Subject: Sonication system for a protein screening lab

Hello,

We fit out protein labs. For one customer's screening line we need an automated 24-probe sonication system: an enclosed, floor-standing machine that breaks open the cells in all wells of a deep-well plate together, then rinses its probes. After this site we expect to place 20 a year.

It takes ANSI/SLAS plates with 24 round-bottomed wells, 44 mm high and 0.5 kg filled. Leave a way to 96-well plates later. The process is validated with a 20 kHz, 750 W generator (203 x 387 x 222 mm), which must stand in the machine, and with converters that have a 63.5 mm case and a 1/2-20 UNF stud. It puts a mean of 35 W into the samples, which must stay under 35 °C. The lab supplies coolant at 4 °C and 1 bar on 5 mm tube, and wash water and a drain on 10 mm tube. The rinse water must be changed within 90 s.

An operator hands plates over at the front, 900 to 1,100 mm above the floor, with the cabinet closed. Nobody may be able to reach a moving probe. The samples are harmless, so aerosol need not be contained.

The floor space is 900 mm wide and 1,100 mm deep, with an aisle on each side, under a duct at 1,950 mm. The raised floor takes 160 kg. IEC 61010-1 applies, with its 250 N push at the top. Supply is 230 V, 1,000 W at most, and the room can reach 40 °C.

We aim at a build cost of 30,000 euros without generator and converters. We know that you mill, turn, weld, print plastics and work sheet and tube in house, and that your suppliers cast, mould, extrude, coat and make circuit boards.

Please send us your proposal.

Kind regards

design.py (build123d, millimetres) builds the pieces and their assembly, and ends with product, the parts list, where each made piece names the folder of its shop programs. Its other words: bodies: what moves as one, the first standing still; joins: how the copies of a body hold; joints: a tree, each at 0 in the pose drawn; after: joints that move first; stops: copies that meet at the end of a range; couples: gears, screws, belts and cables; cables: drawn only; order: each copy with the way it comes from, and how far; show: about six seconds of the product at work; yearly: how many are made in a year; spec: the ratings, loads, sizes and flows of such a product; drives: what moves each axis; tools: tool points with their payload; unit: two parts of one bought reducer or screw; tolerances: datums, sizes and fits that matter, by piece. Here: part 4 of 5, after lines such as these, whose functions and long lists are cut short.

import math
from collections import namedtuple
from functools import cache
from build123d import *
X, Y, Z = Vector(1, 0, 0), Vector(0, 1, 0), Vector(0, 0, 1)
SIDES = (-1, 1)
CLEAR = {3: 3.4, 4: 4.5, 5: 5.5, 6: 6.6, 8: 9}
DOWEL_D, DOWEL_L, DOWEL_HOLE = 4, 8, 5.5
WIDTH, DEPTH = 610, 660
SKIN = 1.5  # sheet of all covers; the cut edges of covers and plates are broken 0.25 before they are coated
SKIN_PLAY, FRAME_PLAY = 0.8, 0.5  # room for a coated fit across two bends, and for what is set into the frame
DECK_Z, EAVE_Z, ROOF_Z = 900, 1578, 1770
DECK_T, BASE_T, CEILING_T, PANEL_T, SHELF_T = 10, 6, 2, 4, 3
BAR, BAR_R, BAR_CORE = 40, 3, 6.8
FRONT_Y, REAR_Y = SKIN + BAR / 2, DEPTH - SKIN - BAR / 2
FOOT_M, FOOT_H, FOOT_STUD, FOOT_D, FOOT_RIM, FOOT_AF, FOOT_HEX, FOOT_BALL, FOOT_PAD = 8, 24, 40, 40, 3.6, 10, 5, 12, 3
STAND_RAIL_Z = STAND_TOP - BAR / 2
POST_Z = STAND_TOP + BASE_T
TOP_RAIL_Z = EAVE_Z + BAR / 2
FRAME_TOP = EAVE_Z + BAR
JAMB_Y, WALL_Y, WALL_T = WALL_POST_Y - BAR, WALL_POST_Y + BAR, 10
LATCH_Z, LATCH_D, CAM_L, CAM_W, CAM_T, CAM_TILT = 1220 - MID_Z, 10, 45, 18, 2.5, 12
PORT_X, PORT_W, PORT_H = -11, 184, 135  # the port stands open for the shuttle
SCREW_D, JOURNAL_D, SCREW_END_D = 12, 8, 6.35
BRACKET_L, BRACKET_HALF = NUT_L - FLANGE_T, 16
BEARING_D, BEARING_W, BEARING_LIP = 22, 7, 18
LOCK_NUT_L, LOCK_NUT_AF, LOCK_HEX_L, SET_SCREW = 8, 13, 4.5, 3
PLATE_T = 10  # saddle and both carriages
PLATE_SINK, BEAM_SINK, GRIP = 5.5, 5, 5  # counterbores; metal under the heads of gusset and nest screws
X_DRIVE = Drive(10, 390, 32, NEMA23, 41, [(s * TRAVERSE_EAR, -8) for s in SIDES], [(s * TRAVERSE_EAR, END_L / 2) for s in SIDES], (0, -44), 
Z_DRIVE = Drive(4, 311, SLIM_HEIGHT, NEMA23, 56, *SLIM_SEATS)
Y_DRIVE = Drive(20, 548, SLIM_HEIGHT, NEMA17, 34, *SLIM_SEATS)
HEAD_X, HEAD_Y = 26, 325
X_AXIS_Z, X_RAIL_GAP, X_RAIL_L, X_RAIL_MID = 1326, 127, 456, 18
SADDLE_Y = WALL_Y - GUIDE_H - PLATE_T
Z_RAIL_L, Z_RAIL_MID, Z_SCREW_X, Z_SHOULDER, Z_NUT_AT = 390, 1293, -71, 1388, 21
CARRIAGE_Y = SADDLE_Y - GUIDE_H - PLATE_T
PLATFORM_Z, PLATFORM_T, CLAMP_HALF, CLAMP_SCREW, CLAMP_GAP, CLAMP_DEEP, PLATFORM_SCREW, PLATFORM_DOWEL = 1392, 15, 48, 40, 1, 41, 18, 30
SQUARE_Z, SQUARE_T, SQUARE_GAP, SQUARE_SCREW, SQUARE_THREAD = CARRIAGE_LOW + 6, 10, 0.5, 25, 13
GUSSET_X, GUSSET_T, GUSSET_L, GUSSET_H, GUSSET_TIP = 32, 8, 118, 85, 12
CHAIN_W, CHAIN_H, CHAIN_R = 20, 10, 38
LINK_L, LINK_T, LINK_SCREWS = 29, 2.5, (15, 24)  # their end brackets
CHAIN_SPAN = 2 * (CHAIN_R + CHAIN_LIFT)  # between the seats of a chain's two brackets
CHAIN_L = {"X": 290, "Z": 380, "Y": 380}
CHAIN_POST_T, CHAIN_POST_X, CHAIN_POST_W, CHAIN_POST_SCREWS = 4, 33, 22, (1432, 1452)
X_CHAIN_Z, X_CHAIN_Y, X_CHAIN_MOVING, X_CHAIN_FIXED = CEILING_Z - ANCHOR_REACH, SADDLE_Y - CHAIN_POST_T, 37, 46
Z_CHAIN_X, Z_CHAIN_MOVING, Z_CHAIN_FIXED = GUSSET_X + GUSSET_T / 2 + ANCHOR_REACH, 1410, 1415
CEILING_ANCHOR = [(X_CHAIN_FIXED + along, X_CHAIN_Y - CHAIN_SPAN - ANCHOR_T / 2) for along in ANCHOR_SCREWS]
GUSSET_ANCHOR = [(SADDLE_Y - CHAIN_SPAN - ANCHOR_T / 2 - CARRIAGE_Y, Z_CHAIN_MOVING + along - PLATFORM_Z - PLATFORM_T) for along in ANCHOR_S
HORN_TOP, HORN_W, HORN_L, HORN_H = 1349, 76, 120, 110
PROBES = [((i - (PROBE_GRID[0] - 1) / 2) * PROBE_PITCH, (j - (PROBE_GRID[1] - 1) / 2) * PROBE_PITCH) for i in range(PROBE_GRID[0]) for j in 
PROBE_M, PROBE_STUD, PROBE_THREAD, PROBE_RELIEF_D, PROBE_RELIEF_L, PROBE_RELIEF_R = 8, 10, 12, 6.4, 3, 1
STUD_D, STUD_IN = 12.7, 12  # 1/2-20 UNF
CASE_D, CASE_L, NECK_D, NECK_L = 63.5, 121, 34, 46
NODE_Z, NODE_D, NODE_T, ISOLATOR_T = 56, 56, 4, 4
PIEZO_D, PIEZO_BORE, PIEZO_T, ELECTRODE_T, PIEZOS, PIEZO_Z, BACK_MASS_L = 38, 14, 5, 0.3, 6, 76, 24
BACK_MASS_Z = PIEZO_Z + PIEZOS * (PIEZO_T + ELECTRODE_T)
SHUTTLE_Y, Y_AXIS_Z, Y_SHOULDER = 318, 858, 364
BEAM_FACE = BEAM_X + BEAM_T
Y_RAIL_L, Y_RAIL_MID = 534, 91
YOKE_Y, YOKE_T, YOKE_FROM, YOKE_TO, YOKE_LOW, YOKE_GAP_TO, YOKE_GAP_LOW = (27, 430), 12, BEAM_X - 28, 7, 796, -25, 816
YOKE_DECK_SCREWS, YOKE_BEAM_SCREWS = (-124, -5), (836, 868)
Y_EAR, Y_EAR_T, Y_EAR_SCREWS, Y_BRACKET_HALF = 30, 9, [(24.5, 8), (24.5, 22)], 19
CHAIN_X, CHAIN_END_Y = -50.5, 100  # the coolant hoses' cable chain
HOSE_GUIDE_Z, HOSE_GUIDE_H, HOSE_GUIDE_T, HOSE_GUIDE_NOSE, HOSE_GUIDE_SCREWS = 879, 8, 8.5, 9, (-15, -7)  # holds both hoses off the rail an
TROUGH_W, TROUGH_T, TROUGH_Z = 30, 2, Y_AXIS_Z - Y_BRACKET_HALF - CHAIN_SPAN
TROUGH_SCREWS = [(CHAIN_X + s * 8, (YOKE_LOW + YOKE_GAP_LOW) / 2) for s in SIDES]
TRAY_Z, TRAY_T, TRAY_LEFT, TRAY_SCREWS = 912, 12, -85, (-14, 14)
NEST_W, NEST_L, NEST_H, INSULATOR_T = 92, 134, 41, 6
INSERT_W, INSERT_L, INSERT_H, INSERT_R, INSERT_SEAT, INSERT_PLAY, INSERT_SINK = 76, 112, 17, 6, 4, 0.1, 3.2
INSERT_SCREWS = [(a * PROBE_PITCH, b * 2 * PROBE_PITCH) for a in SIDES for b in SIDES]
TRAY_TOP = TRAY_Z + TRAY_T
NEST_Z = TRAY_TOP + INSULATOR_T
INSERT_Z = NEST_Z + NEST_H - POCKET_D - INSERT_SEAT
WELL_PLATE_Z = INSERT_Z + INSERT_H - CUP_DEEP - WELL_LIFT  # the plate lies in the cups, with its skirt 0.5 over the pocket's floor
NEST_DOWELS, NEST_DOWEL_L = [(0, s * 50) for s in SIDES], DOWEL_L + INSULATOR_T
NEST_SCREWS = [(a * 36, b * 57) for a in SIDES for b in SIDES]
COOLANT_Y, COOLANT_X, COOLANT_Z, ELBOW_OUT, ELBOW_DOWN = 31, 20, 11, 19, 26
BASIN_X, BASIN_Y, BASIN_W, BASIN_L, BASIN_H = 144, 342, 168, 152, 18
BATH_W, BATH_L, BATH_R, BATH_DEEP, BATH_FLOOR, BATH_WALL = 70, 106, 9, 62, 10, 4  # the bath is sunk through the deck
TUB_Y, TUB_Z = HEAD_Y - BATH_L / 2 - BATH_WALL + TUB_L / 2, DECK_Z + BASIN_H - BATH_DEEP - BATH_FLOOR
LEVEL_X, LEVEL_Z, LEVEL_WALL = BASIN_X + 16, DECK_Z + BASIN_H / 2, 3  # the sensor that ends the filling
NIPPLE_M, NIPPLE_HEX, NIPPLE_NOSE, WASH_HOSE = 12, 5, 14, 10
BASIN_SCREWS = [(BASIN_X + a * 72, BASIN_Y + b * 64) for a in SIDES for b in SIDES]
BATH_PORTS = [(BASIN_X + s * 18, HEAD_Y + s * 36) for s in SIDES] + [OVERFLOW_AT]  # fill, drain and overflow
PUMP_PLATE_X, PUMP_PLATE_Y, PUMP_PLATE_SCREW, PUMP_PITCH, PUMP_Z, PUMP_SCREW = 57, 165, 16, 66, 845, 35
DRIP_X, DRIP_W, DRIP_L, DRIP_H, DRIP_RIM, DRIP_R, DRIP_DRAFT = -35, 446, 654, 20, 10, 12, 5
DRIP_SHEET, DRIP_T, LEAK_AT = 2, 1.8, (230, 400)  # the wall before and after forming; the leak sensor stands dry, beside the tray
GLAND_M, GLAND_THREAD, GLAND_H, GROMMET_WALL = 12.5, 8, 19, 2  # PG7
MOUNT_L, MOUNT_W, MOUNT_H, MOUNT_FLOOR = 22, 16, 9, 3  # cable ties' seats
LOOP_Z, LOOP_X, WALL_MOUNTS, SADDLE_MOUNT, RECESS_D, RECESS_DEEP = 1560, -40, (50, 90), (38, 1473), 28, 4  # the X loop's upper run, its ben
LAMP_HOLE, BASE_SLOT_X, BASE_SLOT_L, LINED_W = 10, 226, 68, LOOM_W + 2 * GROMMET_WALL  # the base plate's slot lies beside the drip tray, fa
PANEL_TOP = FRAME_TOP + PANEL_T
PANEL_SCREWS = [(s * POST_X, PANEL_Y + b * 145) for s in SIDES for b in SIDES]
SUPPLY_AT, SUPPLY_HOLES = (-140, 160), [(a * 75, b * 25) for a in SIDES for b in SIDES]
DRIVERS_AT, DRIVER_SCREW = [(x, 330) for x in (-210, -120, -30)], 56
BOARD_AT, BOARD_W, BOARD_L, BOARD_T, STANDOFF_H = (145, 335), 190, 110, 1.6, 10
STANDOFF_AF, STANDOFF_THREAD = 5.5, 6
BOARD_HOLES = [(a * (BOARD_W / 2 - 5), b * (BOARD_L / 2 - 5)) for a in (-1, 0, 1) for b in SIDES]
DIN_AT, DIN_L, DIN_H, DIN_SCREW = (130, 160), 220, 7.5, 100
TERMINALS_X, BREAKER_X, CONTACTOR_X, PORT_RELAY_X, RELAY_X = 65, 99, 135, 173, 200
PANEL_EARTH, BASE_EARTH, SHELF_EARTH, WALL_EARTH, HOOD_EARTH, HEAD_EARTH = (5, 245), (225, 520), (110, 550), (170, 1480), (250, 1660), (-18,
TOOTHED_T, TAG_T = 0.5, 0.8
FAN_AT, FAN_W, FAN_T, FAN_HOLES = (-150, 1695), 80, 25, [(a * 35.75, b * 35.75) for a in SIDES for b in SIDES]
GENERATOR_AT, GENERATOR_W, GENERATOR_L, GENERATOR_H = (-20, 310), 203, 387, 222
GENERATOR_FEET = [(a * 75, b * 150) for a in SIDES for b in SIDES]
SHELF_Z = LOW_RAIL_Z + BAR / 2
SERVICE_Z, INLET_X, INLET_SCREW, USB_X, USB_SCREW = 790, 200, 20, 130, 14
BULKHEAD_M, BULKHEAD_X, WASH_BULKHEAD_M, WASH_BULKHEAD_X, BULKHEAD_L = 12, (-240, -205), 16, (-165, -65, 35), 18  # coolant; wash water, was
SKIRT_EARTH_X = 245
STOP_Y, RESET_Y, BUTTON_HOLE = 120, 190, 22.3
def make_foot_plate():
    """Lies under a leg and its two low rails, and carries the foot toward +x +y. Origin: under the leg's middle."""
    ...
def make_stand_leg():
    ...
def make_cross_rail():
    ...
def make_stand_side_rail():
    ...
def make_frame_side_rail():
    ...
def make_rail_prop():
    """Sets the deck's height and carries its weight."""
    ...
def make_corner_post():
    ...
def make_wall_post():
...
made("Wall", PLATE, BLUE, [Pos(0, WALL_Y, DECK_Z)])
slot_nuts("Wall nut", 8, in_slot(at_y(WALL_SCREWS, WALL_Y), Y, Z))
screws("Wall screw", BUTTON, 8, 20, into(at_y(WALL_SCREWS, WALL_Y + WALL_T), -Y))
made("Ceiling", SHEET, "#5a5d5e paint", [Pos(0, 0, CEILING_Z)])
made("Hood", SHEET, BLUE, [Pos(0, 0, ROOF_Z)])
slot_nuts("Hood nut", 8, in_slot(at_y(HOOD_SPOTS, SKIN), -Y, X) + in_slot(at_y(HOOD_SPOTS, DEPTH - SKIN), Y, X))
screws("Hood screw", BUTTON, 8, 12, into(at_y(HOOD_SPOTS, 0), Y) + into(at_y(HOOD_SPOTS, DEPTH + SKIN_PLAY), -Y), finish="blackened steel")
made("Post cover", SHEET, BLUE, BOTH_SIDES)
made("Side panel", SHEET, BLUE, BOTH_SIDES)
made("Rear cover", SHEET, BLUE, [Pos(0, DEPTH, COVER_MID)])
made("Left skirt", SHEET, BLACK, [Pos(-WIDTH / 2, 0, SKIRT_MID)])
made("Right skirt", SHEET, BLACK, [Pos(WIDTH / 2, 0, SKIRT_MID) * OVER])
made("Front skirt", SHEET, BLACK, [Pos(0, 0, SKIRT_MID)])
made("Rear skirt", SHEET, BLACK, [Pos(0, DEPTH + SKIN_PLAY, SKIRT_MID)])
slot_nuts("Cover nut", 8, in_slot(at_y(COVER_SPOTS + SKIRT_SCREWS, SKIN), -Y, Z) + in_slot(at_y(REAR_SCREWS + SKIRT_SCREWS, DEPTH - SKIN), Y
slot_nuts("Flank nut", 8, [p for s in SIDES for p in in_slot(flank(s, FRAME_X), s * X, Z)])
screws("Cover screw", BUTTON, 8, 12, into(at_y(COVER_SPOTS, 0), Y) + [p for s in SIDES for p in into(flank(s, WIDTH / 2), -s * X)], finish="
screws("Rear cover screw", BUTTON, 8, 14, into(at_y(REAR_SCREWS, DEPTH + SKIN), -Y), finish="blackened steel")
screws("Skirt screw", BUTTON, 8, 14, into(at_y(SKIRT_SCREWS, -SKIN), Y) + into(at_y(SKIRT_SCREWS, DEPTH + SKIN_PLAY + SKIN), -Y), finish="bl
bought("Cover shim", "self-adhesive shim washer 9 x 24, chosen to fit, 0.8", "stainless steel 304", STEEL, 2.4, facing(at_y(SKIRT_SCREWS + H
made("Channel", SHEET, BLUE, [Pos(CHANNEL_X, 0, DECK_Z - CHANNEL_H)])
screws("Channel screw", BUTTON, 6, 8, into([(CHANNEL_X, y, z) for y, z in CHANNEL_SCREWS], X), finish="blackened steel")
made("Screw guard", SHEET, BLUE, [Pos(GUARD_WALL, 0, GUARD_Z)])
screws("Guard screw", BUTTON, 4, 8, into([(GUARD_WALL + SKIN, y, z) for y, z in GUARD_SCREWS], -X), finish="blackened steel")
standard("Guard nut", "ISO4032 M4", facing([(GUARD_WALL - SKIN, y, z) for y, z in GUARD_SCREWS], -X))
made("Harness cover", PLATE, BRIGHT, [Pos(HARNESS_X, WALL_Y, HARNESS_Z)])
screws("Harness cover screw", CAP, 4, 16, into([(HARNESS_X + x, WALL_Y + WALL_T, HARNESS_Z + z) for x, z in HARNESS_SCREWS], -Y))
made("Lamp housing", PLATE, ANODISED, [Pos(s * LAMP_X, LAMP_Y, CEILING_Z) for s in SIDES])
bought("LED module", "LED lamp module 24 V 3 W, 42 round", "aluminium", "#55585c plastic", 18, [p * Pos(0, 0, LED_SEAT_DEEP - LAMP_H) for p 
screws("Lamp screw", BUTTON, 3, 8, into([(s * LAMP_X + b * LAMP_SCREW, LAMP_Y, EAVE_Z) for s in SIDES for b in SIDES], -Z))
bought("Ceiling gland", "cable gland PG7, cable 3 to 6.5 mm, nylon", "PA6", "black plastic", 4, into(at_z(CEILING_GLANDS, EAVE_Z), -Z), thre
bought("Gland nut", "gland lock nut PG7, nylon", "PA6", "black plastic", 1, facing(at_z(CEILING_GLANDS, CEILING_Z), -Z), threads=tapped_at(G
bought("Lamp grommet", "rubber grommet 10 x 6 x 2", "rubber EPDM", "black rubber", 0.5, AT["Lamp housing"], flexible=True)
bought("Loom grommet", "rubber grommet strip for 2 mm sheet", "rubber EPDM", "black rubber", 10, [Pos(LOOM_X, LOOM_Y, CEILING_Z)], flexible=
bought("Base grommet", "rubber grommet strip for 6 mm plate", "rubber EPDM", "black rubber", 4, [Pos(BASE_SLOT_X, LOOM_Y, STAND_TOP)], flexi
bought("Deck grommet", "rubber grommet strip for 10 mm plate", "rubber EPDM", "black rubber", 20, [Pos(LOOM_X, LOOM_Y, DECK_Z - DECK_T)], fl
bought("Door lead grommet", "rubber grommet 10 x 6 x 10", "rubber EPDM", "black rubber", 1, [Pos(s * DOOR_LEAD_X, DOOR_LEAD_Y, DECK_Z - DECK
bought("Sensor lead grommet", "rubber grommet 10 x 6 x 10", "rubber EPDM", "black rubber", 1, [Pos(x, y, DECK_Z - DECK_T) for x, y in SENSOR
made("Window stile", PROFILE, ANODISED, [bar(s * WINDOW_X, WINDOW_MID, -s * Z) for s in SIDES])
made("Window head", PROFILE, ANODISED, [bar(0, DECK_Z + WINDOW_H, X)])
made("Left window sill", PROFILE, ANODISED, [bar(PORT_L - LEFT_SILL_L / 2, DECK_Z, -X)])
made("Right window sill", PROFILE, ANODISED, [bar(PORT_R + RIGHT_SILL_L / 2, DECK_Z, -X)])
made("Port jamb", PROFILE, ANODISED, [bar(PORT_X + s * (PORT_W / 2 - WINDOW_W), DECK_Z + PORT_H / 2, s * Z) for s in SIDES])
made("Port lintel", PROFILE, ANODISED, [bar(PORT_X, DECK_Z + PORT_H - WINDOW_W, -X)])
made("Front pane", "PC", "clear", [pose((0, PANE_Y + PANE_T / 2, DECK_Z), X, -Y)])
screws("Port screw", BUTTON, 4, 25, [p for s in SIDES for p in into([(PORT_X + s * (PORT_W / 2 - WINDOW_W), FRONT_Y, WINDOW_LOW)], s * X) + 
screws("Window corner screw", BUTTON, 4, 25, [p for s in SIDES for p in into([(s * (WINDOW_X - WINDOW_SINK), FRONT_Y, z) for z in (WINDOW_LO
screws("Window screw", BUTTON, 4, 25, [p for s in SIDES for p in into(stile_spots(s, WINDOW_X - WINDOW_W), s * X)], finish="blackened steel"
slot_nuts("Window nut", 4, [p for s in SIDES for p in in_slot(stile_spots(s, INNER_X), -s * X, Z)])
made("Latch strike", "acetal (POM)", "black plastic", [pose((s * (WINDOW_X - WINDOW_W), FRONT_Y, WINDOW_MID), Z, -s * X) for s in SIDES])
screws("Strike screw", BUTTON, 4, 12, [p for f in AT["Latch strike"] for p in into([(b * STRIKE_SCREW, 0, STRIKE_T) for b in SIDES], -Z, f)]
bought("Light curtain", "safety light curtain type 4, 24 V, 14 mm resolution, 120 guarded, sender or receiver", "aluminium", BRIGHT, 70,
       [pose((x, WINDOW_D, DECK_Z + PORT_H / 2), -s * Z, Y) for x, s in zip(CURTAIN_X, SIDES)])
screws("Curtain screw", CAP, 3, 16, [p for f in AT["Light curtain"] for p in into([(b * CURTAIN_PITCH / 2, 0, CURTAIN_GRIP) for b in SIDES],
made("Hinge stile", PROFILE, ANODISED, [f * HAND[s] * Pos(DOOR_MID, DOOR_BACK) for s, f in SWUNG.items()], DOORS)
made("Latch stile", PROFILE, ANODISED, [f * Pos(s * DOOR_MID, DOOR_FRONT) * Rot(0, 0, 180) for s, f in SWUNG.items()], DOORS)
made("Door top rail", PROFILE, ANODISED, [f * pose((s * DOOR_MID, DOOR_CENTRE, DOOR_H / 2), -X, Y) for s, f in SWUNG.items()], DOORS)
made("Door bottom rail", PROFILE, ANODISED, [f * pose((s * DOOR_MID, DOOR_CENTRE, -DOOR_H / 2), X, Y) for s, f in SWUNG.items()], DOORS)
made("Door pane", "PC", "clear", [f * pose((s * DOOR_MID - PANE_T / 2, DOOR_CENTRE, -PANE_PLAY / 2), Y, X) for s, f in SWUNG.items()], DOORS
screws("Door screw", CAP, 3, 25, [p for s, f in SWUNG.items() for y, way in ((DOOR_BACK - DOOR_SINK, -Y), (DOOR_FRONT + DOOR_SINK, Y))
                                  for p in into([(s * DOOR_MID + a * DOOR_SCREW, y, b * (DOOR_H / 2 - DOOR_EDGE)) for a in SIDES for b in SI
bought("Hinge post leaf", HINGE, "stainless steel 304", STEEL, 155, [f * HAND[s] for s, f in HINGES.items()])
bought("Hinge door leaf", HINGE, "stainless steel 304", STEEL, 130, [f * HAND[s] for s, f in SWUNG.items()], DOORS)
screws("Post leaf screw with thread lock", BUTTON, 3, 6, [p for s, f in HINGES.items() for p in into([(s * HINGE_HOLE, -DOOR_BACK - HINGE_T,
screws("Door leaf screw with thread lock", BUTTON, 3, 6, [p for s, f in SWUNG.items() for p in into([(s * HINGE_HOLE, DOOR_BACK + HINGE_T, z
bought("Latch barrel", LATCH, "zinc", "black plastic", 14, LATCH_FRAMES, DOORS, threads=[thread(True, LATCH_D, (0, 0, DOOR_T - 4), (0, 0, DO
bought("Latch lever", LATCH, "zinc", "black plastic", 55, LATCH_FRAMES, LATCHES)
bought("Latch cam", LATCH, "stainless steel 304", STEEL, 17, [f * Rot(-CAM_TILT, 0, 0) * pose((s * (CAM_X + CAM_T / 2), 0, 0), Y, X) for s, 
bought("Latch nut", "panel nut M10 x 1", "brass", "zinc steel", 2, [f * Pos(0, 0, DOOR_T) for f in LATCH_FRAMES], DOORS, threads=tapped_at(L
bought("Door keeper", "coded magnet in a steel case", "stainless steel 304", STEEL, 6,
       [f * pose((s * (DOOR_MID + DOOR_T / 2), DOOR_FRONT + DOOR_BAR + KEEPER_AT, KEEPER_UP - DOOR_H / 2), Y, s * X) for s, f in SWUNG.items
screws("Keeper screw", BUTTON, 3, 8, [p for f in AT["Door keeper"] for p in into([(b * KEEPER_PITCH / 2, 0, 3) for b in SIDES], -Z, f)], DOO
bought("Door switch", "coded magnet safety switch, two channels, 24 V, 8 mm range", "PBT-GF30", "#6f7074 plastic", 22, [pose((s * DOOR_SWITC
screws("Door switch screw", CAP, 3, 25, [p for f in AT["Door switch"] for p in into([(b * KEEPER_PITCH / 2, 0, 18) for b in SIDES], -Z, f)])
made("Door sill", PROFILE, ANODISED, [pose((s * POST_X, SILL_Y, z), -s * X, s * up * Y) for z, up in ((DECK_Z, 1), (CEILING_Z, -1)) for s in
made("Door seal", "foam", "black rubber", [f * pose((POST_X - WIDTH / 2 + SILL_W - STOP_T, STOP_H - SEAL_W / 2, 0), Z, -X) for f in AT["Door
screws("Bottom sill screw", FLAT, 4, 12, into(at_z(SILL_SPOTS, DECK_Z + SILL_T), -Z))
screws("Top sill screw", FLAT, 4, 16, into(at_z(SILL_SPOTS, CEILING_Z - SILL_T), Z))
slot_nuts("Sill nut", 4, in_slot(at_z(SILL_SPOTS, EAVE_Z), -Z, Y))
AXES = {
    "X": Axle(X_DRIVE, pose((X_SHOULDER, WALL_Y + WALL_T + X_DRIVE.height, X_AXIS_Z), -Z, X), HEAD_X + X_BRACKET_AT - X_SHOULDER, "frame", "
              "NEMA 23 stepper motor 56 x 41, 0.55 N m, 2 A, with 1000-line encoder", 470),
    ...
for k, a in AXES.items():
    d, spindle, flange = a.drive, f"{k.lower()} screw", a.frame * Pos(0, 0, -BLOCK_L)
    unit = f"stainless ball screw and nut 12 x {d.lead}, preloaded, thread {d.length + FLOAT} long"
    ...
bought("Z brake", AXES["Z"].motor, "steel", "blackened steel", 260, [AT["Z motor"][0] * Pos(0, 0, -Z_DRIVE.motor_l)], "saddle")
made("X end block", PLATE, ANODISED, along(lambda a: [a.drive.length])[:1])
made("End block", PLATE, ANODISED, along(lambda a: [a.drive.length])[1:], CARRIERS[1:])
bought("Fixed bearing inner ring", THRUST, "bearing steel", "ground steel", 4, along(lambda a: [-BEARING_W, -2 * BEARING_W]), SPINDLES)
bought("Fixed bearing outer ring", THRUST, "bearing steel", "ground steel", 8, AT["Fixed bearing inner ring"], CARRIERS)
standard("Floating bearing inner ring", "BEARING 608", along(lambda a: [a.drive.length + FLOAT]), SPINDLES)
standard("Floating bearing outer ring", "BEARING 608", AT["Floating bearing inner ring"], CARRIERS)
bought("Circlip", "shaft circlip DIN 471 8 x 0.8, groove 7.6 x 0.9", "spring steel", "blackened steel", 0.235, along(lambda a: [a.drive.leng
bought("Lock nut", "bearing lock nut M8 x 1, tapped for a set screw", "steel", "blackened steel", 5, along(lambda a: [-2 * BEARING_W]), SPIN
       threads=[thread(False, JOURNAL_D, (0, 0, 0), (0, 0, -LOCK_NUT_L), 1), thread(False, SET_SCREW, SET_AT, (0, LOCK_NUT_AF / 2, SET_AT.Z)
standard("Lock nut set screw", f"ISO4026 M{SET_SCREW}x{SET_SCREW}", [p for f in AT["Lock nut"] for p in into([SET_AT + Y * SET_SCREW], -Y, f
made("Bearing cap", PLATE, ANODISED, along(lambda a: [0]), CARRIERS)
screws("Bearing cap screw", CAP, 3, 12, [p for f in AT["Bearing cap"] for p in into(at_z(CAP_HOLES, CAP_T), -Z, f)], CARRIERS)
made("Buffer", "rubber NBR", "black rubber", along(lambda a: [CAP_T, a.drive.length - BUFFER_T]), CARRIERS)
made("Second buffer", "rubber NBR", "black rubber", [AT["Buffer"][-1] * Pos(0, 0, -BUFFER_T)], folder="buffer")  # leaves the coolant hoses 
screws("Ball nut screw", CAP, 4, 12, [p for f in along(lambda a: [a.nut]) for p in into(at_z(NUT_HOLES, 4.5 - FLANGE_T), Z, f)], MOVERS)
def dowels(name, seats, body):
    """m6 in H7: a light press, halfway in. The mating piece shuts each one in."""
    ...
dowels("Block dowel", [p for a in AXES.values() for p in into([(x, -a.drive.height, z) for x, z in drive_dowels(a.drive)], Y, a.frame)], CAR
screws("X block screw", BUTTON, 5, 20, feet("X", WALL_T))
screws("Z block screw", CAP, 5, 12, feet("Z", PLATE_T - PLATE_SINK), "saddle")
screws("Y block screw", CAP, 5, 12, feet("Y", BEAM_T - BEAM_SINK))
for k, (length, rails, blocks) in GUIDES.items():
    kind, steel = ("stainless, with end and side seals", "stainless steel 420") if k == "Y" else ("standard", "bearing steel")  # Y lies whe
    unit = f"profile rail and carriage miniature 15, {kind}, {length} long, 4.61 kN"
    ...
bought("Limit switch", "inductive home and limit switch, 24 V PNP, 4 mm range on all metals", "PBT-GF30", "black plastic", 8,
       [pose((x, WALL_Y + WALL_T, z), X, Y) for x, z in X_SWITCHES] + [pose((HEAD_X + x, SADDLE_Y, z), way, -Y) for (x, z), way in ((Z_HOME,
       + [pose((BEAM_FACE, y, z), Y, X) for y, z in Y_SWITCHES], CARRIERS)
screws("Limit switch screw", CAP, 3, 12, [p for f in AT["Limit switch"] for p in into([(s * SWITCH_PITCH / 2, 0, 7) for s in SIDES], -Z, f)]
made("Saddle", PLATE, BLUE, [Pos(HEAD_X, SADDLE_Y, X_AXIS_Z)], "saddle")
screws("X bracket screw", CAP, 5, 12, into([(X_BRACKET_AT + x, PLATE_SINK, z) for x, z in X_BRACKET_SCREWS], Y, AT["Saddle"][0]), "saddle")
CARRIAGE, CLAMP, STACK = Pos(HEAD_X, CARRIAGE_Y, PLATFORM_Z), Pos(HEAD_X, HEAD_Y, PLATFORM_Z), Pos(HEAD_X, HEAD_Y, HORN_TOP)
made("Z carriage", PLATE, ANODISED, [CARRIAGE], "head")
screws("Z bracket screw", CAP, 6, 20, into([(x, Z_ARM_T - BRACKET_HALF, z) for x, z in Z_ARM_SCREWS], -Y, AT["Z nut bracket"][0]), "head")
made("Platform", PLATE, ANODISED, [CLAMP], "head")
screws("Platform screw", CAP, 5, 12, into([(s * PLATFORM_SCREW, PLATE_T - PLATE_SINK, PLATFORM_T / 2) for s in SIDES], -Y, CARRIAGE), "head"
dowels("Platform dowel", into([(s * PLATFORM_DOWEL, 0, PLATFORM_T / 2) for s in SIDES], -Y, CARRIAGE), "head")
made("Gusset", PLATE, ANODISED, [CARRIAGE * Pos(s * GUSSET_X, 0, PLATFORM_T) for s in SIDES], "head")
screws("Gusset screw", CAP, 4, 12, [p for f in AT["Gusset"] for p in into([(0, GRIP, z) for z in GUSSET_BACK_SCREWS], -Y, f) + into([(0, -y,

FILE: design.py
made("Horn square", "acetal (POM)", "#1634a4 plastic", [Pos(HEAD_X, CARRIAGE_Y, SQUARE_Z)], "head")
screws("Horn square screw", CAP, 4, 16, into([(s * SQUARE_SCREW, GRIP, 0) for s in SIDES], -Y, AT["Horn square"][0]), "head")
made("Clamp cap", PLATE, ANODISED, [CLAMP], "head")
screws("Clamp screw", CAP, 5, 50, into([(s * CLAMP_SCREW, -CLAMP_DEEP, PLATFORM_T / 2) for s in SIDES], Y, CLAMP), "head")
CONVERTER = "piezoelectric ultrasonic converter 20 kHz, 750 W"
stacked = lambda *heights: [STACK * Pos(0, 0, z) for z in heights]
bought("Converter case", CONVERTER, "aluminium", "chrome", 260, stacked(NECK_L), "head")
bought("Converter socket", CONVERTER, "brass", "black plastic", 20, stacked(NECK_L + CASE_L), "head")
bought("Converter front driver", CONVERTER, "titanium", "chrome", 330, stacked(0), "head", threads=tapped_at(STUD_D, [(0, 0)], 0, STUD_IN + 3))
bought("Converter isolator", CONVERTER, "rubber NBR", "black rubber", 5, stacked(NODE_Z - ISOLATOR_T, NODE_Z + NODE_T), "head")
bought("Converter piezo stack", CONVERTER, "PZT ceramic", "#b08d4a plastic", 240, stacked(PIEZO_Z), "head")
bought("Converter back mass", CONVERTER, "stainless steel 303", STEEL, 185, stacked(BACK_MASS_Z), "head")
bought("Converter bolt", CONVERTER, "steel", "blackened steel", 80, stacked(BACK_MASS_Z + BACK_MASS_L), "head")
bought("Coupling stud", "titanium stud 1/2-20 UNF x 24", "titanium", STEEL, 13, stacked(0), "head", threads=[thread(True, STUD_D, (0, 0, -STUD_IN), (0, 0, STUD_IN))])
made("Horn block", "aluminium 7075-T6", BRIGHT, stacked(0), "head",
     threads=tapped_at(PROBE_M, PROBES, -HORN_H, PROBE_THREAD - HORN_H) + tapped_at(STUD_D, [(0, 0)], 0, -STUD_IN - 2))
made("Probe", "titanium grade 5", STEEL, [STACK * Pos(x, y, -HORN_H) for x, y in PROBES], "head", threads=[thread(True, PROBE_M, (0, 0, PROBE_RELIEF_L), (0, 0, PROBE_STUD))])

# Cable chains: the moving end, then the fixed one
CHAIN_ENDS = {"X": "X chain end", "Z": "Z chain end", "Y": "Chain end"}


def chain_ends(axis, moving, fixed):
    piece, bodies = CHAIN_ENDS[axis], [AXES[axis].moves, AXES[axis].on]
    bought(piece, f"end bracket of a cable chain 7 x 15 inside, R{CHAIN_R}, {CHAIN_L[axis]} long, with clamping comb", "PA6", "black plastic", 3, [moving, fixed], bodies)
    screws(f"{piece} screw", BUTTON, 3, 6, [p for f in AT[piece] for p in into([(-x, 0, LINK_T) for x in LINK_SCREWS], -Z, f)], bodies)


chain_ends("X", pose((HEAD_X + X_CHAIN_MOVING, X_CHAIN_Y, X_CHAIN_Z), -X, -Y), pose((X_CHAIN_FIXED, X_CHAIN_Y - CHAIN_SPAN, X_CHAIN_Z), -X, Y))
chain_ends("Z", pose((HEAD_X + Z_CHAIN_X, SADDLE_Y - CHAIN_SPAN, Z_CHAIN_MOVING), -Z, Y), pose((HEAD_X + Z_CHAIN_X, SADDLE_Y, Z_CHAIN_FIXED), -Z, -Y))
made("Chain post", "stainless steel 304", STEEL, [Pos(HEAD_X, X_CHAIN_Y, X_CHAIN_Z)], "saddle")
screws("Chain post screw", BUTTON, 4, 10, into([(HEAD_X + CHAIN_POST_X, X_CHAIN_Y, z) for z in CHAIN_POST_SCREWS], Y), "saddle")
made("Chain anchor", PLATE, ANODISED, [AT["X chain end"][1], AT["Z chain end"][0]], ["frame", "head"])
screws("Ceiling anchor screw", BUTTON, 4, 10, into(at_z(CEILING_ANCHOR, EAVE_Z), -Z))
screws("Head anchor screw", BUTTON, 4, 16, into([(-GUSSET_T / 2, y, z) for y, z in GUSSET_ANCHOR], X, AT["Gusset"][1]), "head")

# Shuttle and wash station
made("Y beam", PLATE, BLUE, [Pos(BEAM_FACE, 0, Y_AXIS_Z)])
made("Beam yoke", PLATE, ANODISED, [Pos(0, y, DECK_Z - DECK_T) for y in YOKE_Y])
screws("Beam screw", CAP, 5, 35, into([(YOKE_FROM, y, z) for y in YOKE_Y for z in YOKE_BEAM_SCREWS], X))
screws("Yoke screw", FLAT, 6, 20, into([(x, y, DECK_Z) for x in YOKE_DECK_SCREWS for y in YOKE_Y], -Z))
made("Y carriage", PLATE, ANODISED, [Pos(Y_CARRIAGE_X, SHUTTLE_Y, Y_AXIS_Z)], "shuttle")
screws("Y bracket screw", BUTTON, 4, 16, into([(x, Y_EAR_T - BRACKET_HALF, z) for x, z in Y_EAR_SCREWS], -Y, AT["Y nut bracket"][0]), "shuttle")
made("Chain trough", "stainless steel 304", STEEL, [Pos(CHAIN_X, 0, TROUGH_Z)])
screws("Trough screw", BUTTON, 4, 10, into(at_y(TROUGH_SCREWS, TROUGH_FROM + TROUGH_T), -Y) + into(at_y(TROUGH_SCREWS, TROUGH_TO - TROUGH_T), Y))
chain_ends("Y", pose((CHAIN_X, SHUTTLE_Y + Y_BRACKET_AT, Y_AXIS_Z - Y_BRACKET_HALF), Y, -Z), pose((CHAIN_X, CHAIN_END_Y, TROUGH_Z), Y, Z))
made("Hose guide", "acetal (POM)", "black plastic", [Pos(Y_CARRIAGE_X, SHUTTLE_Y, HOSE_GUIDE_Z)], "shuttle")
screws("Hose guide screw", BUTTON, 3, 16, into([(-HOSE_GUIDE_T, y, 0) for y in HOSE_GUIDE_SCREWS], X, AT["Hose guide"][0]), "shuttle")
NEST = Pos(PORT_X, SHUTTLE_Y, NEST_Z)
made("Shuttle tray", PLATE, BLUE, [Pos(PORT_X, SHUTTLE_Y, TRAY_Z)], "shuttle")
screws("Tray screw", FLAT, 4, 20, into([(Y_CARRIAGE_X + PLATE_T / 2, SHUTTLE_Y + y, TRAY_TOP) for y in TRAY_SCREWS], -Z), "shuttle")
dowels("Tray dowel", into([(Y_CARRIAGE_X + PLATE_T / 2, SHUTTLE_Y, TRAY_Z)], -Z), "shuttle")
standard("Nest dowel", f"ISO2338 {DOWEL_D}x{NEST_DOWEL_L}", into(at_z(NEST_DOWELS, DOWEL_L / 2), Z, NEST), "shuttle", finish=STEEL)
made("Nest insulator", "acetal (POM)", "black plastic", [NEST * Pos(0, 0, -INSULATOR_T)], "shuttle")
made("Chilled nest", PLATE, ANODISED, [NEST], "shuttle")
screws("Nest screw", CAP, 4, 20, into(at_z(NEST_SCREWS, -INSULATOR_T - GRIP), Z, NEST), "shuttle")
made("Cup insert", PLATE, ANODISED, [Pos(PORT_X, SHUTTLE_Y, INSERT_Z)], "shuttle")
screws("Cup insert screw", CAP, 3, 20, into(at_z(INSERT_SCREWS, INSERT_H - INSERT_SINK), -Z, AT["Cup insert"][0]), "shuttle")
bought("Coolant elbow", "swivel elbow hose fitting M10 x 1 with O-ring, for 5 mm tube", "acetal (POM)", "white plastic", 5, [NEST * pose((-NEST_W / 2, s * COOLANT_Y, COOLANT_Z), -Y, -X) for s in SIDES], "shuttle",
       threads=[thread(True, 10, (0, 0, 0), (0, 0, -7))])
bought("Coolant plug", "screw plug M10 x 1 with seal", "stainless steel 316", STEEL, 7, into([(COOLANT_X, NEST_L / 2, COOLANT_Z)], -Y, NEST), "shuttle", threads=[thread(True, 10, (0, 0, 0), (0, 0, -7))])
bought("Deep-well plate", "24-well deep-well microplate, 10 ml, round bottom", "PP", "#dcdcd6 plastic", 75, [Pos(PORT_X, SHUTTLE_Y, WELL_PLATE_Z)], "shuttle", prop=True)
made("Wash basin", "acetal (POM)", "white plastic", [Pos(BASIN_X, BASIN_Y, DECK_Z)])
screws("Basin screw", CAP, 4, 20, into(at_z(BASIN_SCREWS, DECK_Z - DECK_T), Z))
bought("Basin nipple", "hose nipple M12 x 1 with seal, for 10 x 7 tube", "stainless steel 316", STEEL, 15, into(at_z(BATH_PORTS, TUB_Z), Z), threads=[thread(True, NIPPLE_M, (0, 0, 0), (0, 0, -BATH_FLOOR))])
# The sensor looks through the bath's rear wall, and stops the fill pump at the working level.
bought("Level sensor", "capacitive level sensor M12 x 1, 24 V PNP", "brass", "nickel", 30, [pose((LEVEL_X, BASIN_Y + BASIN_L / 2, LEVEL_Z), X, Y)],
       threads=[thread(True, 12, (0, 0, 0), (0, 0, LEVEL_NOSE - LEVEL_DEEP))])
made("Pump plate", PLATE, BRIGHT, [Pos(PUMP_PLATE_X, PUMP_PLATE_Y, DECK_Z - DECK_T)])
screws("Pump plate screw", FLAT, 5, 20, into([(PUMP_PLATE_X, PUMP_PLATE_Y + s * PUMP_PLATE_SCREW, DECK_Z) for s in SIDES], -Z))
bought("Wash pump", "peristaltic pump 24 V 15 W, 900 ml/min, with gear motor and suppression capacitor", "PA6", "#d8d8d8 plastic", 330,
       [pose((PUMP_PLATE_X + PLATE_T / 2, PUMP_PLATE_Y + s * PUMP_PITCH / 2, PUMP_Z), -Z, X) for s in SIDES])
screws("Pump screw", CAP, 3, 12, [p for f in AT["Wash pump"] for p in into([(s * PUMP_SCREW, 0, 3) for s in SIDES], -Z, f)])
made("Drip tray", "PVC", "#8d9094 plastic", [Pos(DRIP_X, DEPTH / 2, POST_Z)])
bought("Leak sensor", "self-adhesive leak sensor, 24 V PNP, with 2.2 m of sensing cord", "ABS", "white plastic", 30, [Pos(*LEAK_AT, POST_Z)])

# Electrics
on_panel = lambda spots, z=0: at_z(spots, PANEL_TOP + z)
made("Control panel", SHEET, BRIGHT, [Pos(0, 0, FRAME_TOP)])
slot_nuts("Panel nut", 8, in_slot(at_z(PANEL_SCREWS, FRAME_TOP), Z, Y))
screws("Panel screw", BUTTON, 8, 14, into(on_panel(PANEL_SCREWS), -Z))
bought("Power supply", "enclosed power supply 230 V to 24 V, 200 W", "aluminium", BRIGHT, 660, [Pos(*SUPPLY_AT, PANEL_TOP)], threads=tapped_at(4, SUPPLY_HOLES, 0, 6))
screws("Supply screw", BUTTON, 4, 8, into(at_z(SUPPLY_HOLES, -PANEL_T), Z, AT["Power supply"][0]))
bought("Stepper driver", "closed-loop stepper driver 24 V, 4 A, with encoder input, fault contact and safe torque off", "aluminium", "black paint", 280, [Pos(*spot, PANEL_TOP) for spot in DRIVERS_AT[:2]])
bought("Shuttle driver", "closed-loop stepper driver 24 V, 1.3 A at most, with encoder input, fault contact, safe torque off and safely limited speed, torque and position (IEC 61800-5-2)",
       "aluminium", "black paint", 280, [Pos(*DRIVERS_AT[2], PANEL_TOP)])
screws("Driver screw", BUTTON, 4, 8, into(on_panel([(x, y + s * DRIVER_SCREW) for x, y in DRIVERS_AT for s in SIDES], 3), -Z))
bought("Mounting rail", "top-hat mounting rail 35 x 7.5, 220 long", "steel", "zinc steel", 70, [Pos(*DIN_AT, PANEL_TOP)])
screws("Mounting rail screw", BUTTON, 4, 6, into(on_panel([(DIN_AT[0] + s * DIN_SCREW, DIN_AT[1]) for s in SIDES], 1), -Z))

MODULES = {"Terminal block": (TERMINALS_X, (42, 56, 46), "clip-on terminal block 230 V 16 A, with earth terminals", "#8d9094 plastic", 90),
           "Circuit breaker": (BREAKER_X, (18, 90, 68), "clip-on two-channel electronic circuit breaker 24 V DC, 6 A and 1 A", "#8d9094 plastic", 70),
           "Contactor": (CONTACTOR_X, (45, 60, 58), "clip-on contactor 230 V 9 A, coil 24 V", "#d9d9d2 plastic", 210),
           "Port relay": (PORT_RELAY_X, (22.5, 99, 108), "clip-on two-channel safety relay 24 V, 6 A, for light curtains, automatic reset", "#e2c200 plastic", 170),
           "Safety relay": (RELAY_X, (22.5, 99, 108), "clip-on two-channel safety relay 24 V, 8 A, manual reset", "#e2c200 plastic", 190)}
for module, (x, size, what, colour, grams) in MODULES.items():
    bought(module, what, "PA6 V0", colour, grams, [Pos(x, DIN_AT[1], PANEL_TOP + DIN_H)])
BOARD = Pos(*BOARD_AT, PANEL_TOP + STANDOFF_H)
made("Control board", "FR4", "#1d6b35 plastic", [BOARD])
bought("Board standoff", "male-female hexagon standoff M3 x 10 + 6, 5.5 across flats, brass", "brass", "brass", 2.23, [BOARD * Pos(x, y, -STANDOFF_H) for x, y in BOARD_HOLES],
       threads=[thread(True, 3, (0, 0, -0.75), (0, 0, -STANDOFF_THREAD)), thread(False, 3, (0, 0, STANDOFF_H), (0, 0, STANDOFF_H - STANDOFF_THREAD))])
screws("Board screw", BUTTON, 3, 6, into(at_z(BOARD_HOLES, BOARD_T), -Z, BOARD))
EARTH_POINTS = [Pos(*BASE_EARTH, POST_Z) * Rot(0, 0, 90), Pos(*PANEL_EARTH, PANEL_TOP), pose((WALL_EARTH[0], WALL_Y + WALL_T, WALL_EARTH[1]), -X, Y), CLAMP * Pos(*HEAD_EARTH, PLATFORM_T),  # in threads; the rest on studs
                Pos(*SHELF_EARTH, SHELF_Z + SHELF_T), pose((SKIRT_EARTH_X, DEPTH + SKIN_PLAY, SERVICE_Z), Z, -Y), pose((HOOD_EARTH[0], DEPTH + SKIN_PLAY - SKIN, HOOD_EARTH[1]), Z, -Y)]
THREADED, EARTHED = 4, ["frame"] * 3 + ["head"] + ["frame"] * 3
bought("Earth washer", "toothed lock washer M4", "stainless steel 304", STEEL, 0.15, EARTH_POINTS, EARTHED)
bought("Earth tag", "ring terminal M4 for 1.5 mm2 earth wire", "copper", "tin", 1, [p * Pos(0, 0, TOOTHED_T) for p in EARTH_POINTS], EARTHED)
screws("Earth screw", BUTTON, 4, 6, [f * Pos(0, 0, TAG_T) for f in AT["Earth tag"][:THREADED]], EARTHED[:THREADED])
screws("Earth stud", BUTTON, 4, 8, [p for f, t in zip(EARTH_POINTS[THREADED:], (SHELF_T, SKIN, SKIN)) for p in into([(0, 0, -t)], Z, f)])
standard("Earth nut", "ISO4032 M4", [f * Pos(0, 0, TAG_T) for f in AT["Earth tag"][THREADED:]])
bought("Fan", "fan 80 x 25, 24 V 2 W", "PBT-GF30", "black plastic", 75, [pose((FAN_AT[0], DEPTH + SKIN_PLAY - SKIN, FAN_AT[1]), X, -Y)], threads=tapped_at(4, FAN_HOLES, 0, 10))
screws("Fan screw", BUTTON, 4, 10, into(at_z(FAN_HOLES, -SKIN), Z, AT["Fan"][0]), finish="blackened steel")
bought("Generator", "ultrasonic generator 230 V 750 W, 20 kHz, with remote input, ready contact and two-channel inhibit input", "steel", "#ddd8c4 paint", 6800, [Pos(*GENERATOR_AT, SHELF_Z + SHELF_T)], threads=tapped_at(4, GENERATOR_FEET, 0, 9))
screws("Generator screw", BUTTON, 4, 8, into(at_z(GENERATOR_FEET, -SHELF_T), Z, AT["Generator"][0]))
BACK_Y = DEPTH + SKIN_PLAY + SKIN
service = lambda x, y: pose((x, y, SERVICE_Z), X, Y)
bought("Mains inlet", "IEC C14 inlet 230 V 10 A with switch, T 6.3 A fuse and filter", "PA6 V0", "black plastic", 70, [service(INLET_X, BACK_Y)])
screws("Inlet screw", BUTTON, 3, 8, into([(s * INLET_SCREW, 0, 3) for s in SIDES], -Z, AT["Mains inlet"][0]))
standard("Inlet nut", "ISO4032 M3", [service(INLET_X + s * INLET_SCREW, BACK_Y - SKIN - 2.4) for s in SIDES])
bought("USB socket", "USB B panel socket with lead", "PVC", "black plastic", 12, [service(USB_X, BACK_Y - SKIN)], threads=tapped_at(3, [(s * USB_SCREW, 0) for s in SIDES], 0, -8))
screws("USB screw", BUTTON, 3, 8, into([(s * USB_SCREW, 0, SKIN) for s in SIDES], -Z, AT["USB socket"][0]))
bought("Bulkhead", "push-in bulkhead fitting M12 x 1 for 5 mm tube", "acetal (POM)", "white plastic", 6, [service(x, BACK_Y) for x in BULKHEAD_X], threads=[thread(True, BULKHEAD_M, (0, 0, 0), (0, 0, -12))])
bought("Bulkhead nut", "panel nut M12 x 1", "brass", "nickel", 4, [service(x, BACK_Y - SKIN - 4) for x in BULKHEAD_X], threads=tapped_at(BULKHEAD_M, [(0, 0)], 0, 4))
bought("Wash bulkhead", "push-in bulkhead fitting M16 x 1 for 10 mm tube", "acetal (POM)", "white plastic", 8, [service(x, BACK_Y) for x in WASH_BULKHEAD_X], threads=[thread(True, WASH_BULKHEAD_M, (0, 0, 0), (0, 0, -12))])
bought("Wash bulkhead nut", "panel nut M16 x 1", "brass", "nickel", 7, [service(x, BACK_Y - SKIN - 4) for x in WASH_BULKHEAD_X], threads=tapped_at(WASH_BULKHEAD_M, [(0, 0)], 0, 4))
STOP, M22 = "emergency stop button 22, 40 mushroom, twist release, 2 NC", [thread(True, 22, (0, 0, 0), (0, 0, -12), 1)]
bought("Emergency stop body", STOP, "PA6", "#e2c200 plastic", 45, [pose((s * WIDTH / 2, STOP_Y, SERVICE_Z), s * Y, s * X) for s in (1, -1)], threads=M22)
bought("Emergency stop mushroom", STOP, "PA6", "#c0281e plastic", 12, [f * Pos(0, 0, 9) for f in AT["Emergency stop body"]])
bought("Reset button", "push button 22, blue, 1 NO", "PA6", "#2a62c9 plastic", 40, [pose((WIDTH / 2, RESET_Y, SERVICE_Z), Y, X)], threads=M22)
bought("Button nut", "ring nut M22 x 1", "PA6", "black plastic", 3, [f * Pos(0, 0, -SKIN - 6) for f in AT["Emergency stop body"] + AT["Reset button"]], threads=[thread(False, 22, (0, 0, 0), (0, 0, 6), 1)])
lane = lambda k, middle=GENERATOR_AT[0]: middle + 9.5 * k  # the cables climb the rear bay side by side
TIE_MOUNT = "screw-on cable tie mount 22 x 16 x 9, M4", "PA6", "black plastic", 2
LOOM_TIES = [(lane(k), REAR_Y - BAR / 2, TOP_RAIL_Z) for k in range(-12, 17, 4)] + [(BASE_SLOT_X, REAR_Y - BAR / 2, STAND_RAIL_Z)]
bought("Loom mount", *TIE_MOUNT, [pose(tie, Z, -Y) for tie in LOOM_TIES])
slot_nuts("Loom mount nut", 4, in_slot(LOOM_TIES, -Y, X))
screws("Loom mount screw", BUTTON, 4, 12, [f * Pos(0, 0, MOUNT_FLOOR) for f in AT["Loom mount"]])
SADDLE_TIE, TIED = Vector(HEAD_X + SADDLE_MOUNT[0], SADDLE_Y + PLATE_T - RECESS_DEEP, SADDLE_MOUNT[1]), ["frame", "frame", "saddle"]
bought("Tie mount", *TIE_MOUNT, [pose((x, WALL_Y, LOOP_Z), X, -Y) for x in WALL_MOUNTS] + [pose(SADDLE_TIE, X, Y)], TIED)
screws("Tie mount screw", BUTTON, 4, 8, [f * Pos(0, 0, MOUNT_FLOOR) for f in AT["Tie mount"]], TIED)


def copies(name, piece):
    return [spot * piece for spot in AT[name]]


def fasteners(name):
    make, m, length = SCREW_SIZES[name]
    return copies(name, make(m, length))


if __name__ == "__main__":
    assembly = Compound(children=[
        *copies("Foot stud", make_foot_stud()),  # Foot stud
        *copies("Foot base", make_foot_base()),  # Foot base
        *copies("Foot plate", make_foot_plate()),  # Foot plate
        *copies("Foot nut", make_nut(FOOT_M, 13, 6.8)),  # Foot nut
        *copies("Foot plate nut", make_slot_nut(8)),  # Foot plate nut
        *fasteners("Foot plate screw"),  # Foot plate screw
        *copies("Stand leg", make_stand_leg()),  # Stand leg
        *fasteners("Leg screw"),  # Leg screw
        *copies("Stand cross rail", make_cross_rail()),  # Stand cross rail
        *copies("Stand side rail", make_stand_side_rail()),  # Stand side rail
        *copies("Spare nut", make_slot_nut(8)),  # Spare nut
        *copies("Spare nut set screw", make_set_screw(8)),  # Spare nut set screw
        *copies("Top cross rail", make_cross_rail()),  # Top cross rail
        *copies("Deck rail", make_stand_side_rail()),  # Deck rail
        *copies("Frame side rail", make_frame_side_rail()),  # Frame side rail
        *fasteners("Stand cross rail screw"),  # Stand cross rail screw
        *fasteners("Stand side rail screw"),  # Stand side rail screw
        *fasteners("Top cross rail screw"),  # Top cross rail screw
        *fasteners("Deck rail screw"),  # Deck rail screw
        *fasteners("Frame side rail screw"),  # Frame side rail screw
        *copies("Shelf", make_shelf()),  # Shelf
        *copies("Stand nut", make_slot_nut(8)),  # Stand nut
        *fasteners("Shelf screw"),  # Shelf screw
        *copies("Base plate", make_base_plate()),  # Base plate
        *fasteners("Base screw"),  # Base screw
        *copies("Corner post", make_corner_post()),  # Corner post
        *fasteners("Corner post screw"),  # Corner post screw
        *copies("Rail prop", make_rail_prop()),  # Rail prop
        *fasteners("Rail prop screw"),  # Rail prop screw
        *copies("Deck", make_deck()),  # Deck
        *copies("Deck nut", make_slot_nut(8)),  # Deck nut
        *fasteners("Deck screw"),  # Deck screw
        *copies("Wall post", make_wall_post()),  # Wall post
        *fasteners("Wall post foot screw"),  # Wall post foot screw
        *fasteners("Wall post screw"),  # Wall post screw
        *copies("Wall", make_wall()),  # Wall
        *copies("Wall nut", make_slot_nut(8)),  # Wall nut
        *fasteners("Wall screw"),  # Wall screw

        *copies("Ceiling", make_ceiling()),  # Ceiling
        *copies("Hood", make_hood()),  # Hood
        *copies("Hood nut", make_slot_nut(8)),  # Hood nut
        *fasteners("Hood screw"),  # Hood screw
        *copies("Post cover", make_post_cover()),  # Post cover
        *copies("Side panel", make_side_panel()),  # Side panel
        *copies("Rear cover", make_rear_cover()),  # Rear cover
        *copies("Left skirt", make_left_skirt()),  # Left skirt
        *copies("Right skirt", make_right_skirt()),  # Right skirt
        *copies("Front skirt", make_front_skirt()),  # Front skirt
        *copies("Rear skirt", make_rear_skirt()),  # Rear skirt
        *copies("Cover nut", make_slot_nut(8)),  # Cover nut
        *copies("Flank nut", make_slot_nut(8)),  # Flank nut
        *fasteners("Cover screw"),  # Cover screw
        *fasteners("Rear cover screw"),  # Rear cover screw
        *fasteners("Skirt screw"),  # Skirt screw
        *copies("Cover shim", make_ring(CLEAR[8], 24, SKIN_PLAY)),  # Cover shim
        *copies("Channel", make_channel()),  # Channel
        *fasteners("Channel screw"),  # Channel screw
        *copies("Screw guard", make_screw_guard()),  # Screw guard
        *fasteners("Guard screw"),  # Guard screw
        *copies("Guard nut", make_nut(4, 7, 3.2)),  # Guard nut
        *copies("Harness cover", make_harness_cover()),  # Harness cover
        *fasteners("Harness cover screw"),  # Harness cover screw
        *copies("Lamp housing", make_lamp_housing()),  # Lamp housing
        *copies("LED module", make_led_module()),  # LED module
        *fasteners("Lamp screw"),  # Lamp screw
        *copies("Ceiling gland", make_gland()),  # Ceiling gland
        *copies("Gland nut", make_nut(GLAND_M, 18, 5)),  # Gland nut
        *copies("Lamp grommet", make_lamp_grommet()),  # Lamp grommet
        *copies("Loom grommet", make_loom_grommet()),  # Loom grommet
        *copies("Base grommet", make_base_grommet()),  # Base grommet
        *copies("Deck grommet", make_deck_grommet()),  # Deck grommet
        *copies("Door lead grommet", make_door_lead_grommet()),  # Door lead grommet
        *copies("Sensor lead grommet", make_door_lead_grommet()),  # Sensor lead grommet
        *copies("Window stile", make_window_stile()),  # Window stile
        *copies("Window head", make_window_head()),  # Window head
        *copies("Left window sill", make_left_window_sill()),  # Left window sill
        *copies("Right window sill", make_right_window_sill()),  # Right window sill
        *copies("Port jamb", make_port_jamb()),  # Port jamb
        *copies("Port lintel", make_port_lintel()),  # Port lintel
        *copies("Front pane", make_front_pane()),  # Front pane
        *fasteners("Port screw"),  # Port screw
        *fasteners("Window corner screw"),  # Window corner screw
        *fasteners("Window screw"),  # Window screw
        *copies("Window nut", make_slot_nut(4)),  # Window nut
        *copies("Latch strike", make_latch_strike()),  # Latch strike
        *fasteners("Strike screw"),  # Strike screw
        *copies("Light curtain", make_light_curtain()),  # Light curtain
        *fasteners("Curtain screw"),  # Curtain screw
        *copies("Hinge stile", make_hinge_stile()),  # Hinge stile
        *copies("Latch stile", make_latch_stile()),  # Latch stile
        *copies("Door top rail", make_door_top_rail()),  # Door top rail
        *copies("Door bottom rail", make_door_bottom_rail()),  # Door bottom rail
        *copies("Door pane", make_door_pane()),  # Door pane
        *fasteners("Door screw"),  # Door screw
        *copies("Hinge post leaf", make_post_leaf()),  # Hinge post leaf
        *copies("Hinge door leaf", make_door_leaf()),  # Hinge door leaf
        *fasteners("Post leaf screw with thread lock"),  # Post leaf screw with thread lock
        *fasteners("Door leaf screw with thread lock"),  # Door leaf screw with thread lock
        *copies("Latch barrel", make_latch_barrel()),  # Latch barrel
        *copies("Latch lever", make_latch_lever()),  # Latch lever
        *copies("Latch cam", make_latch_cam()),  # Latch cam
        *copies("Latch nut", make_nut(LATCH_D, 13, 3)),  # Latch nut
        *copies("Door keeper", make_door_keeper()),  # Door keeper
        *fasteners("Keeper screw"),  # Keeper screw
        *copies("Door switch", make_door_switch()),  # Door switch
        *fasteners("Door switch screw"),  # Door switch screw
        *copies("Door sill", make_door_sill()),  # Door sill
        *copies("Door seal", make_door_seal()),  # Door seal
        *fasteners("Bottom sill screw"),  # Bottom sill screw
        *fasteners("Top sill screw"),  # Top sill screw
        *copies("Sill nut", make_slot_nut(4)),  # Sill nut
        *copies("X ball screw", make_ball_screw(X_DRIVE)),  # X ball screw
        *copies("X ball nut", make_ball_nut()),  # X ball nut
        *copies("X nut bracket", make_x_nut_bracket()),  # X nut bracket
        *copies("X drive block", make_x_drive_block()),  # X drive block
        *copies("X coupling", make_coupling(X_DRIVE.nema)),  # X coupling
        *fasteners("X coupling screw"),  # X coupling screw
        *copies("X motor", make_motor(X_DRIVE)),  # X motor
        *copies("X motor shaft", make_motor_shaft(X_DRIVE.nema)),  # X motor shaft
        *copies("X encoder", make_encoder()),  # X encoder
        *fasteners("X motor screw"),  # X motor screw
        *copies("Z ball screw", make_ball_screw(Z_DRIVE)),  # Z ball screw
        *copies("Z ball nut", make_ball_nut()),  # Z ball nut
        *copies("Z nut bracket", make_z_nut_bracket()),  # Z nut bracket
        *copies("Z drive block", make_z_drive_block()),  # Z drive block
        *copies("Z coupling", make_coupling(Z_DRIVE.nema)),  # Z coupling
        *fasteners("Z coupling screw"),  # Z coupling screw
        *copies("Z motor", make_motor(Z_DRIVE)),  # Z motor
        *copies("Z motor shaft", make_motor_shaft(Z_DRIVE.nema)),  # Z motor shaft
        *copies("Z encoder", make_encoder()),  # Z encoder
        *fasteners("Z motor screw"),  # Z motor screw
        *copies("Y ball screw", make_ball_screw(Y_DRIVE)),  # Y ball screw
        *copies("Y ball nut", make_ball_nut()),  # Y ball nut
        *copies("Y nut bracket", make_y_nut_bracket()),  # Y nut bracket
        *copies("Y drive block", make_y_drive_block()),  # Y drive block
        *copies("Y coupling", make_coupling(Y_DRIVE.nema)),  # Y coupling
        *fasteners("Y coupling screw"),  # Y coupling screw
        *copies("Y motor", make_motor(Y_DRIVE)),  # Y motor
        *copies("Y motor shaft", make_motor_shaft(Y_DRIVE.nema)),  # Y motor shaft
        *copies("Y encoder", make_encoder()),  # Y encoder
        *fasteners("Y motor screw"),  # Y motor screw
        *copies("Z brake", make_brake()),  # Z brake
        *copies("X end block", make_x_end_block()),  # X end block
        *copies("End block", make_end_block()),  # End block
        *copies("Fixed bearing inner ring", make_ring(JOURNAL_D, 12.5, BEARING_W)),  # Fixed bearing inner ring
        *copies("Fixed bearing outer ring", make_ring(12.6, BEARING_D, BEARING_W)),  # Fixed bearing outer ring
        *copies("Floating bearing inner ring", make_ring(JOURNAL_D, 12.5, BEARING_W)),  # Floating bearing inner ring
        *copies("Floating bearing outer ring", make_ring(12.6, BEARING_D, BEARING_W)),  # Floating bearing outer ring
        *copies("Circlip", make_circlip()),  # Circlip
        *copies("Lock nut", make_lock_nut()),  # Lock nut
        *copies("Lock nut set screw", make_set_screw(SET_SCREW)),  # Lock nut set screw
        *copies("Bearing cap", make_bearing_cap()),  # Bearing cap
        *fasteners("Bearing cap screw"),  # Bearing cap screw
        *copies("Buffer", make_buffer()),  # Buffer
        *copies("Second buffer", make_buffer()),  # Second buffer
        *fasteners("Ball nut screw"),  # Ball nut screw
        *copies("Block dowel", make_dowel()),  # Block dowel
        *fasteners("X block screw"),  # X block screw
        *fasteners("Z block screw"),  # Z block screw
        *fasteners("Y block screw"),  # Y block screw
        *copies("X rail", make_guide_rail(X_RAIL_L)),  # X rail
        *copies("X guide block", make_guide_block()),  # X guide block
        *fasteners("X rail screw"),  # X rail screw
        *copies("X rail dowel", make_dowel()),  # X rail dowel
        *fasteners("X guide screw"),  # X guide screw
        *copies("Z rail", make_guide_rail(Z_RAIL_L)),  # Z rail
        *copies("Z guide block", make_guide_block()),  # Z guide block
        *fasteners("Z rail screw"),  # Z rail screw
        *copies("Z rail dowel", make_dowel()),  # Z rail dowel
        *fasteners("Z guide screw"),  # Z guide screw
        *copies("Y rail", make_guide_rail(Y_RAIL_L)),  # Y rail
        *copies("Y guide block", make_guide_block()),  # Y guide block
        *fasteners("Y rail screw"),  # Y rail screw
        *copies("Y rail dowel", make_dowel()),  # Y rail dowel
        *fasteners("Y guide screw"),  # Y guide screw
        *copies("Limit switch", make_limit_switch()),  # Limit switch
        *fasteners("Limit switch screw"),  # Limit switch screw
        *copies("Saddle", make_saddle()),  # Saddle
        *fasteners("X bracket screw"),  # X bracket screw
        *copies("Z carriage", make_z_carriage()),  # Z carriage
        *fasteners("Z bracket screw"),  # Z bracket screw
        *copies("Platform", make_platform()),  # Platform
        *fasteners("Platform screw"),  # Platform screw
        *copies("Platform dowel", make_dowel()),  # Platform dowel
        *copies("Gusset", make_gusset()),  # Gusset
        *fasteners("Gusset screw"),  # Gusset screw
        *copies("X chain end", make_chain_end()),  # X chain end
        *fasteners("X chain end screw"),  # X chain end screw
        *copies("Z chain end", make_chain_end()),  # Z chain end
        *fasteners("Z chain end screw"),  # Z chain end screw
        *copies("Chain post", make_chain_post()),  # Chain post
        *fasteners("Chain post screw"),  # Chain post screw
        *copies("Chain anchor", make_chain_anchor()),  # Chain anchor
        *fasteners("Ceiling anchor screw"),  # Ceiling anchor screw
        *fasteners("Head anchor screw"),  # Head anchor screw
        *copies("Horn square", make_horn_square()),  # Horn square
        *fasteners("Horn square screw"),  # Horn square screw
        *copies("Clamp cap", make_clamp_cap()),  # Clamp cap
        *fasteners("Clamp screw"),  # Clamp screw
        *copies("Converter case", make_converter_case()),  # Converter case
        *copies("Converter socket", make_converter_socket()),  # Converter socket
        *copies("Converter front driver", make_front_driver()),  # Converter front driver
        *copies("Converter isolator", make_ring(47, CASE_D - 5, ISOLATOR_T)),  # Converter isolator
        *copies("Converter piezo stack", make_piezo_stack()),  # Converter piezo stack
        *copies("Converter back mass", make_ring(12.5, PIEZO_D, BACK_MASS_L)),  # Converter back mass
        *copies("Converter bolt", make_preload_bolt()),  # Converter bolt
        *copies("Coupling stud", make_stud()),  # Coupling stud
        *copies("Horn block", make_horn_block()),  # Horn block
        *copies("Probe", make_probe()),  # Probe
        *copies("Y beam", make_y_beam()),  # Y beam
        *copies("Beam yoke", make_beam_yoke()),  # Beam yoke
        *fasteners("Beam screw"),  # Beam screw
        *fasteners("Yoke screw"),  # Yoke screw
        *copies("Y carriage", make_y_carriage()),  # Y carriage
        *fasteners("Y bracket screw"),  # Y bracket screw
        *copies("Chain trough", make_chain_trough()),  # Chain trough
        *fasteners("Trough screw"),  # Trough screw
        *copies("Chain end", make_chain_end()),  # Chain end
        *fasteners("Chain end screw"),  # Chain end screw
        *copies("Hose guide", make_hose_guide()),  # Hose guide
        *fasteners("Hose guide screw"),  # Hose guide screw
        *copies("Shuttle tray", make_shuttle_tray()),  # Shuttle tray
        *fasteners("Tray screw"),  # Tray screw
        *copies("Tray dowel", make_dowel()),  # Tray dowel
        *copies("Nest dowel", make_dowel(NEST_DOWEL_L)),  # Nest dowel
        *copies("Nest insulator", make_nest_insulator()),  # Nest insulator
        *copies("Chilled nest", make_chilled_nest()),  # Chilled nest
        *fasteners("Nest screw"),  # Nest screw
        *copies("Cup insert", make_cup_insert()),  # Cup insert
        *fasteners("Cup insert screw"),  # Cup insert screw
        *copies("Coolant elbow", make_elbow()),  # Coolant elbow
        *copies("Coolant plug", make_screw_plug()),  # Coolant plug
        *copies("Deep-well plate", make_well_plate()),  # Deep-well plate
        *copies("Wash basin", make_wash_basin()),  # Wash basin
        *fasteners("Basin screw"),  # Basin screw
        *copies("Basin nipple", make_basin_nipple()),  # Basin nipple
        *copies("Level sensor", make_level_sensor()),  # Level sensor
        *copies("Pump plate", make_pump_plate()),  # Pump plate
        *fasteners("Pump plate screw"),  # Pump plate screw
        *copies("Wash pump", make_pump()),  # Wash pump
        *fasteners("Pump screw"),  # Pump screw
        *copies("Drip tray", make_drip_tray()),  # Drip tray
        *copies("Leak sensor", make_leak_sensor()),  # Leak sensor
        *copies("Control panel", make_control_panel()),  # Control panel
        *copies("Panel nut", make_slot_nut(8)),  # Panel nut
        *fasteners("Panel screw"),  # Panel screw
        *copies("Power supply", make_power_supply()),  # Power supply
        *fasteners("Supply screw"),  # Supply screw
        *copies("Stepper driver", make_stepper_driver()),  # Stepper driver
        *copies("Shuttle driver", make_stepper_driver()),  # Shuttle driver
        *fasteners("Driver screw"),  # Driver screw
        *copies("Mounting rail", make_din_rail()),  # Mounting rail
        *fasteners("Mounting rail screw"),  # Mounting rail screw
        *copies("Terminal block", make_din_module(*MODULES["Terminal block"][1])),  # Terminal block
        *copies("Circuit breaker", make_din_module(*MODULES["Circuit breaker"][1])),  # Circuit breaker
        *copies("Contactor", make_din_module(*MODULES["Contactor"][1])),  # Contactor
        *copies("Port relay", make_din_module(*MODULES["Port relay"][1])),  # Port relay
        *copies("Safety relay", make_din_module(*MODULES["Safety relay"][1])),  # Safety relay
        *copies("Control board", make_control_board()),  # Control board
        *copies("Board standoff", make_standoff()),  # Board standoff
        *fasteners("Board screw"),  # Board screw
        *copies("Earth washer", make_earth_washer()),  # Earth washer
        *copies("Earth tag", make_earth_tag()),  # Earth tag
        *fasteners("Earth screw"),  # Earth screw
        *fasteners("Earth stud"),  # Earth stud
        *copies("Earth nut", make_nut(4, 7, 3.2)),  # Earth nut
        *copies("Fan", make_fan()),  # Fan
        *fasteners("Fan screw"),  # Fan screw
        *copies("Generator", make_generator()),  # Generator
        *fasteners("Generator screw"),  # Generator screw
        *copies("Mains inlet", make_mains_inlet()),  # Mains inlet
        *fasteners("Inlet screw"),  # Inlet screw
        *copies("Inlet nut", make_nut(3, 5.5, 2.4)),  # Inlet nut
        *copies("USB socket", make_usb_socket()),  # USB socket
        *fasteners("USB screw"),  # USB screw
        *copies("Bulkhead", make_bulkhead()),  # Bulkhead
        *copies("Bulkhead nut", make_nut(BULKHEAD_M, 17, 4)),  # Bulkhead nut
        *copies("Wash bulkhead", make_wash_bulkhead()),  # Wash bulkhead
        *copies("Wash bulkhead nut", make_nut(WASH_BULKHEAD_M, 22, 4)),  # Wash bulkhead nut
        *copies("Emergency stop body", make_button_body()),  # Emergency stop body
        *copies("Emergency stop mushroom", make_mushroom()),  # Emergency stop mushroom
        *copies("Reset button", make_button_body()),  # Reset button
        *copies("Button nut", make_ring(22, 29, 6)),  # Button nut
        *copies("Loom mount", make_tie_mount()),  # Loom mount
        *copies("Loom mount nut", make_slot_nut(4)),  # Loom mount nut
        *fasteners("Loom mount screw"),  # Loom mount screw
        *copies("Tie mount", make_tie_mount()),  # Tie mount
        *fasteners("Tie mount screw"),  # Tie mount screw
    ])
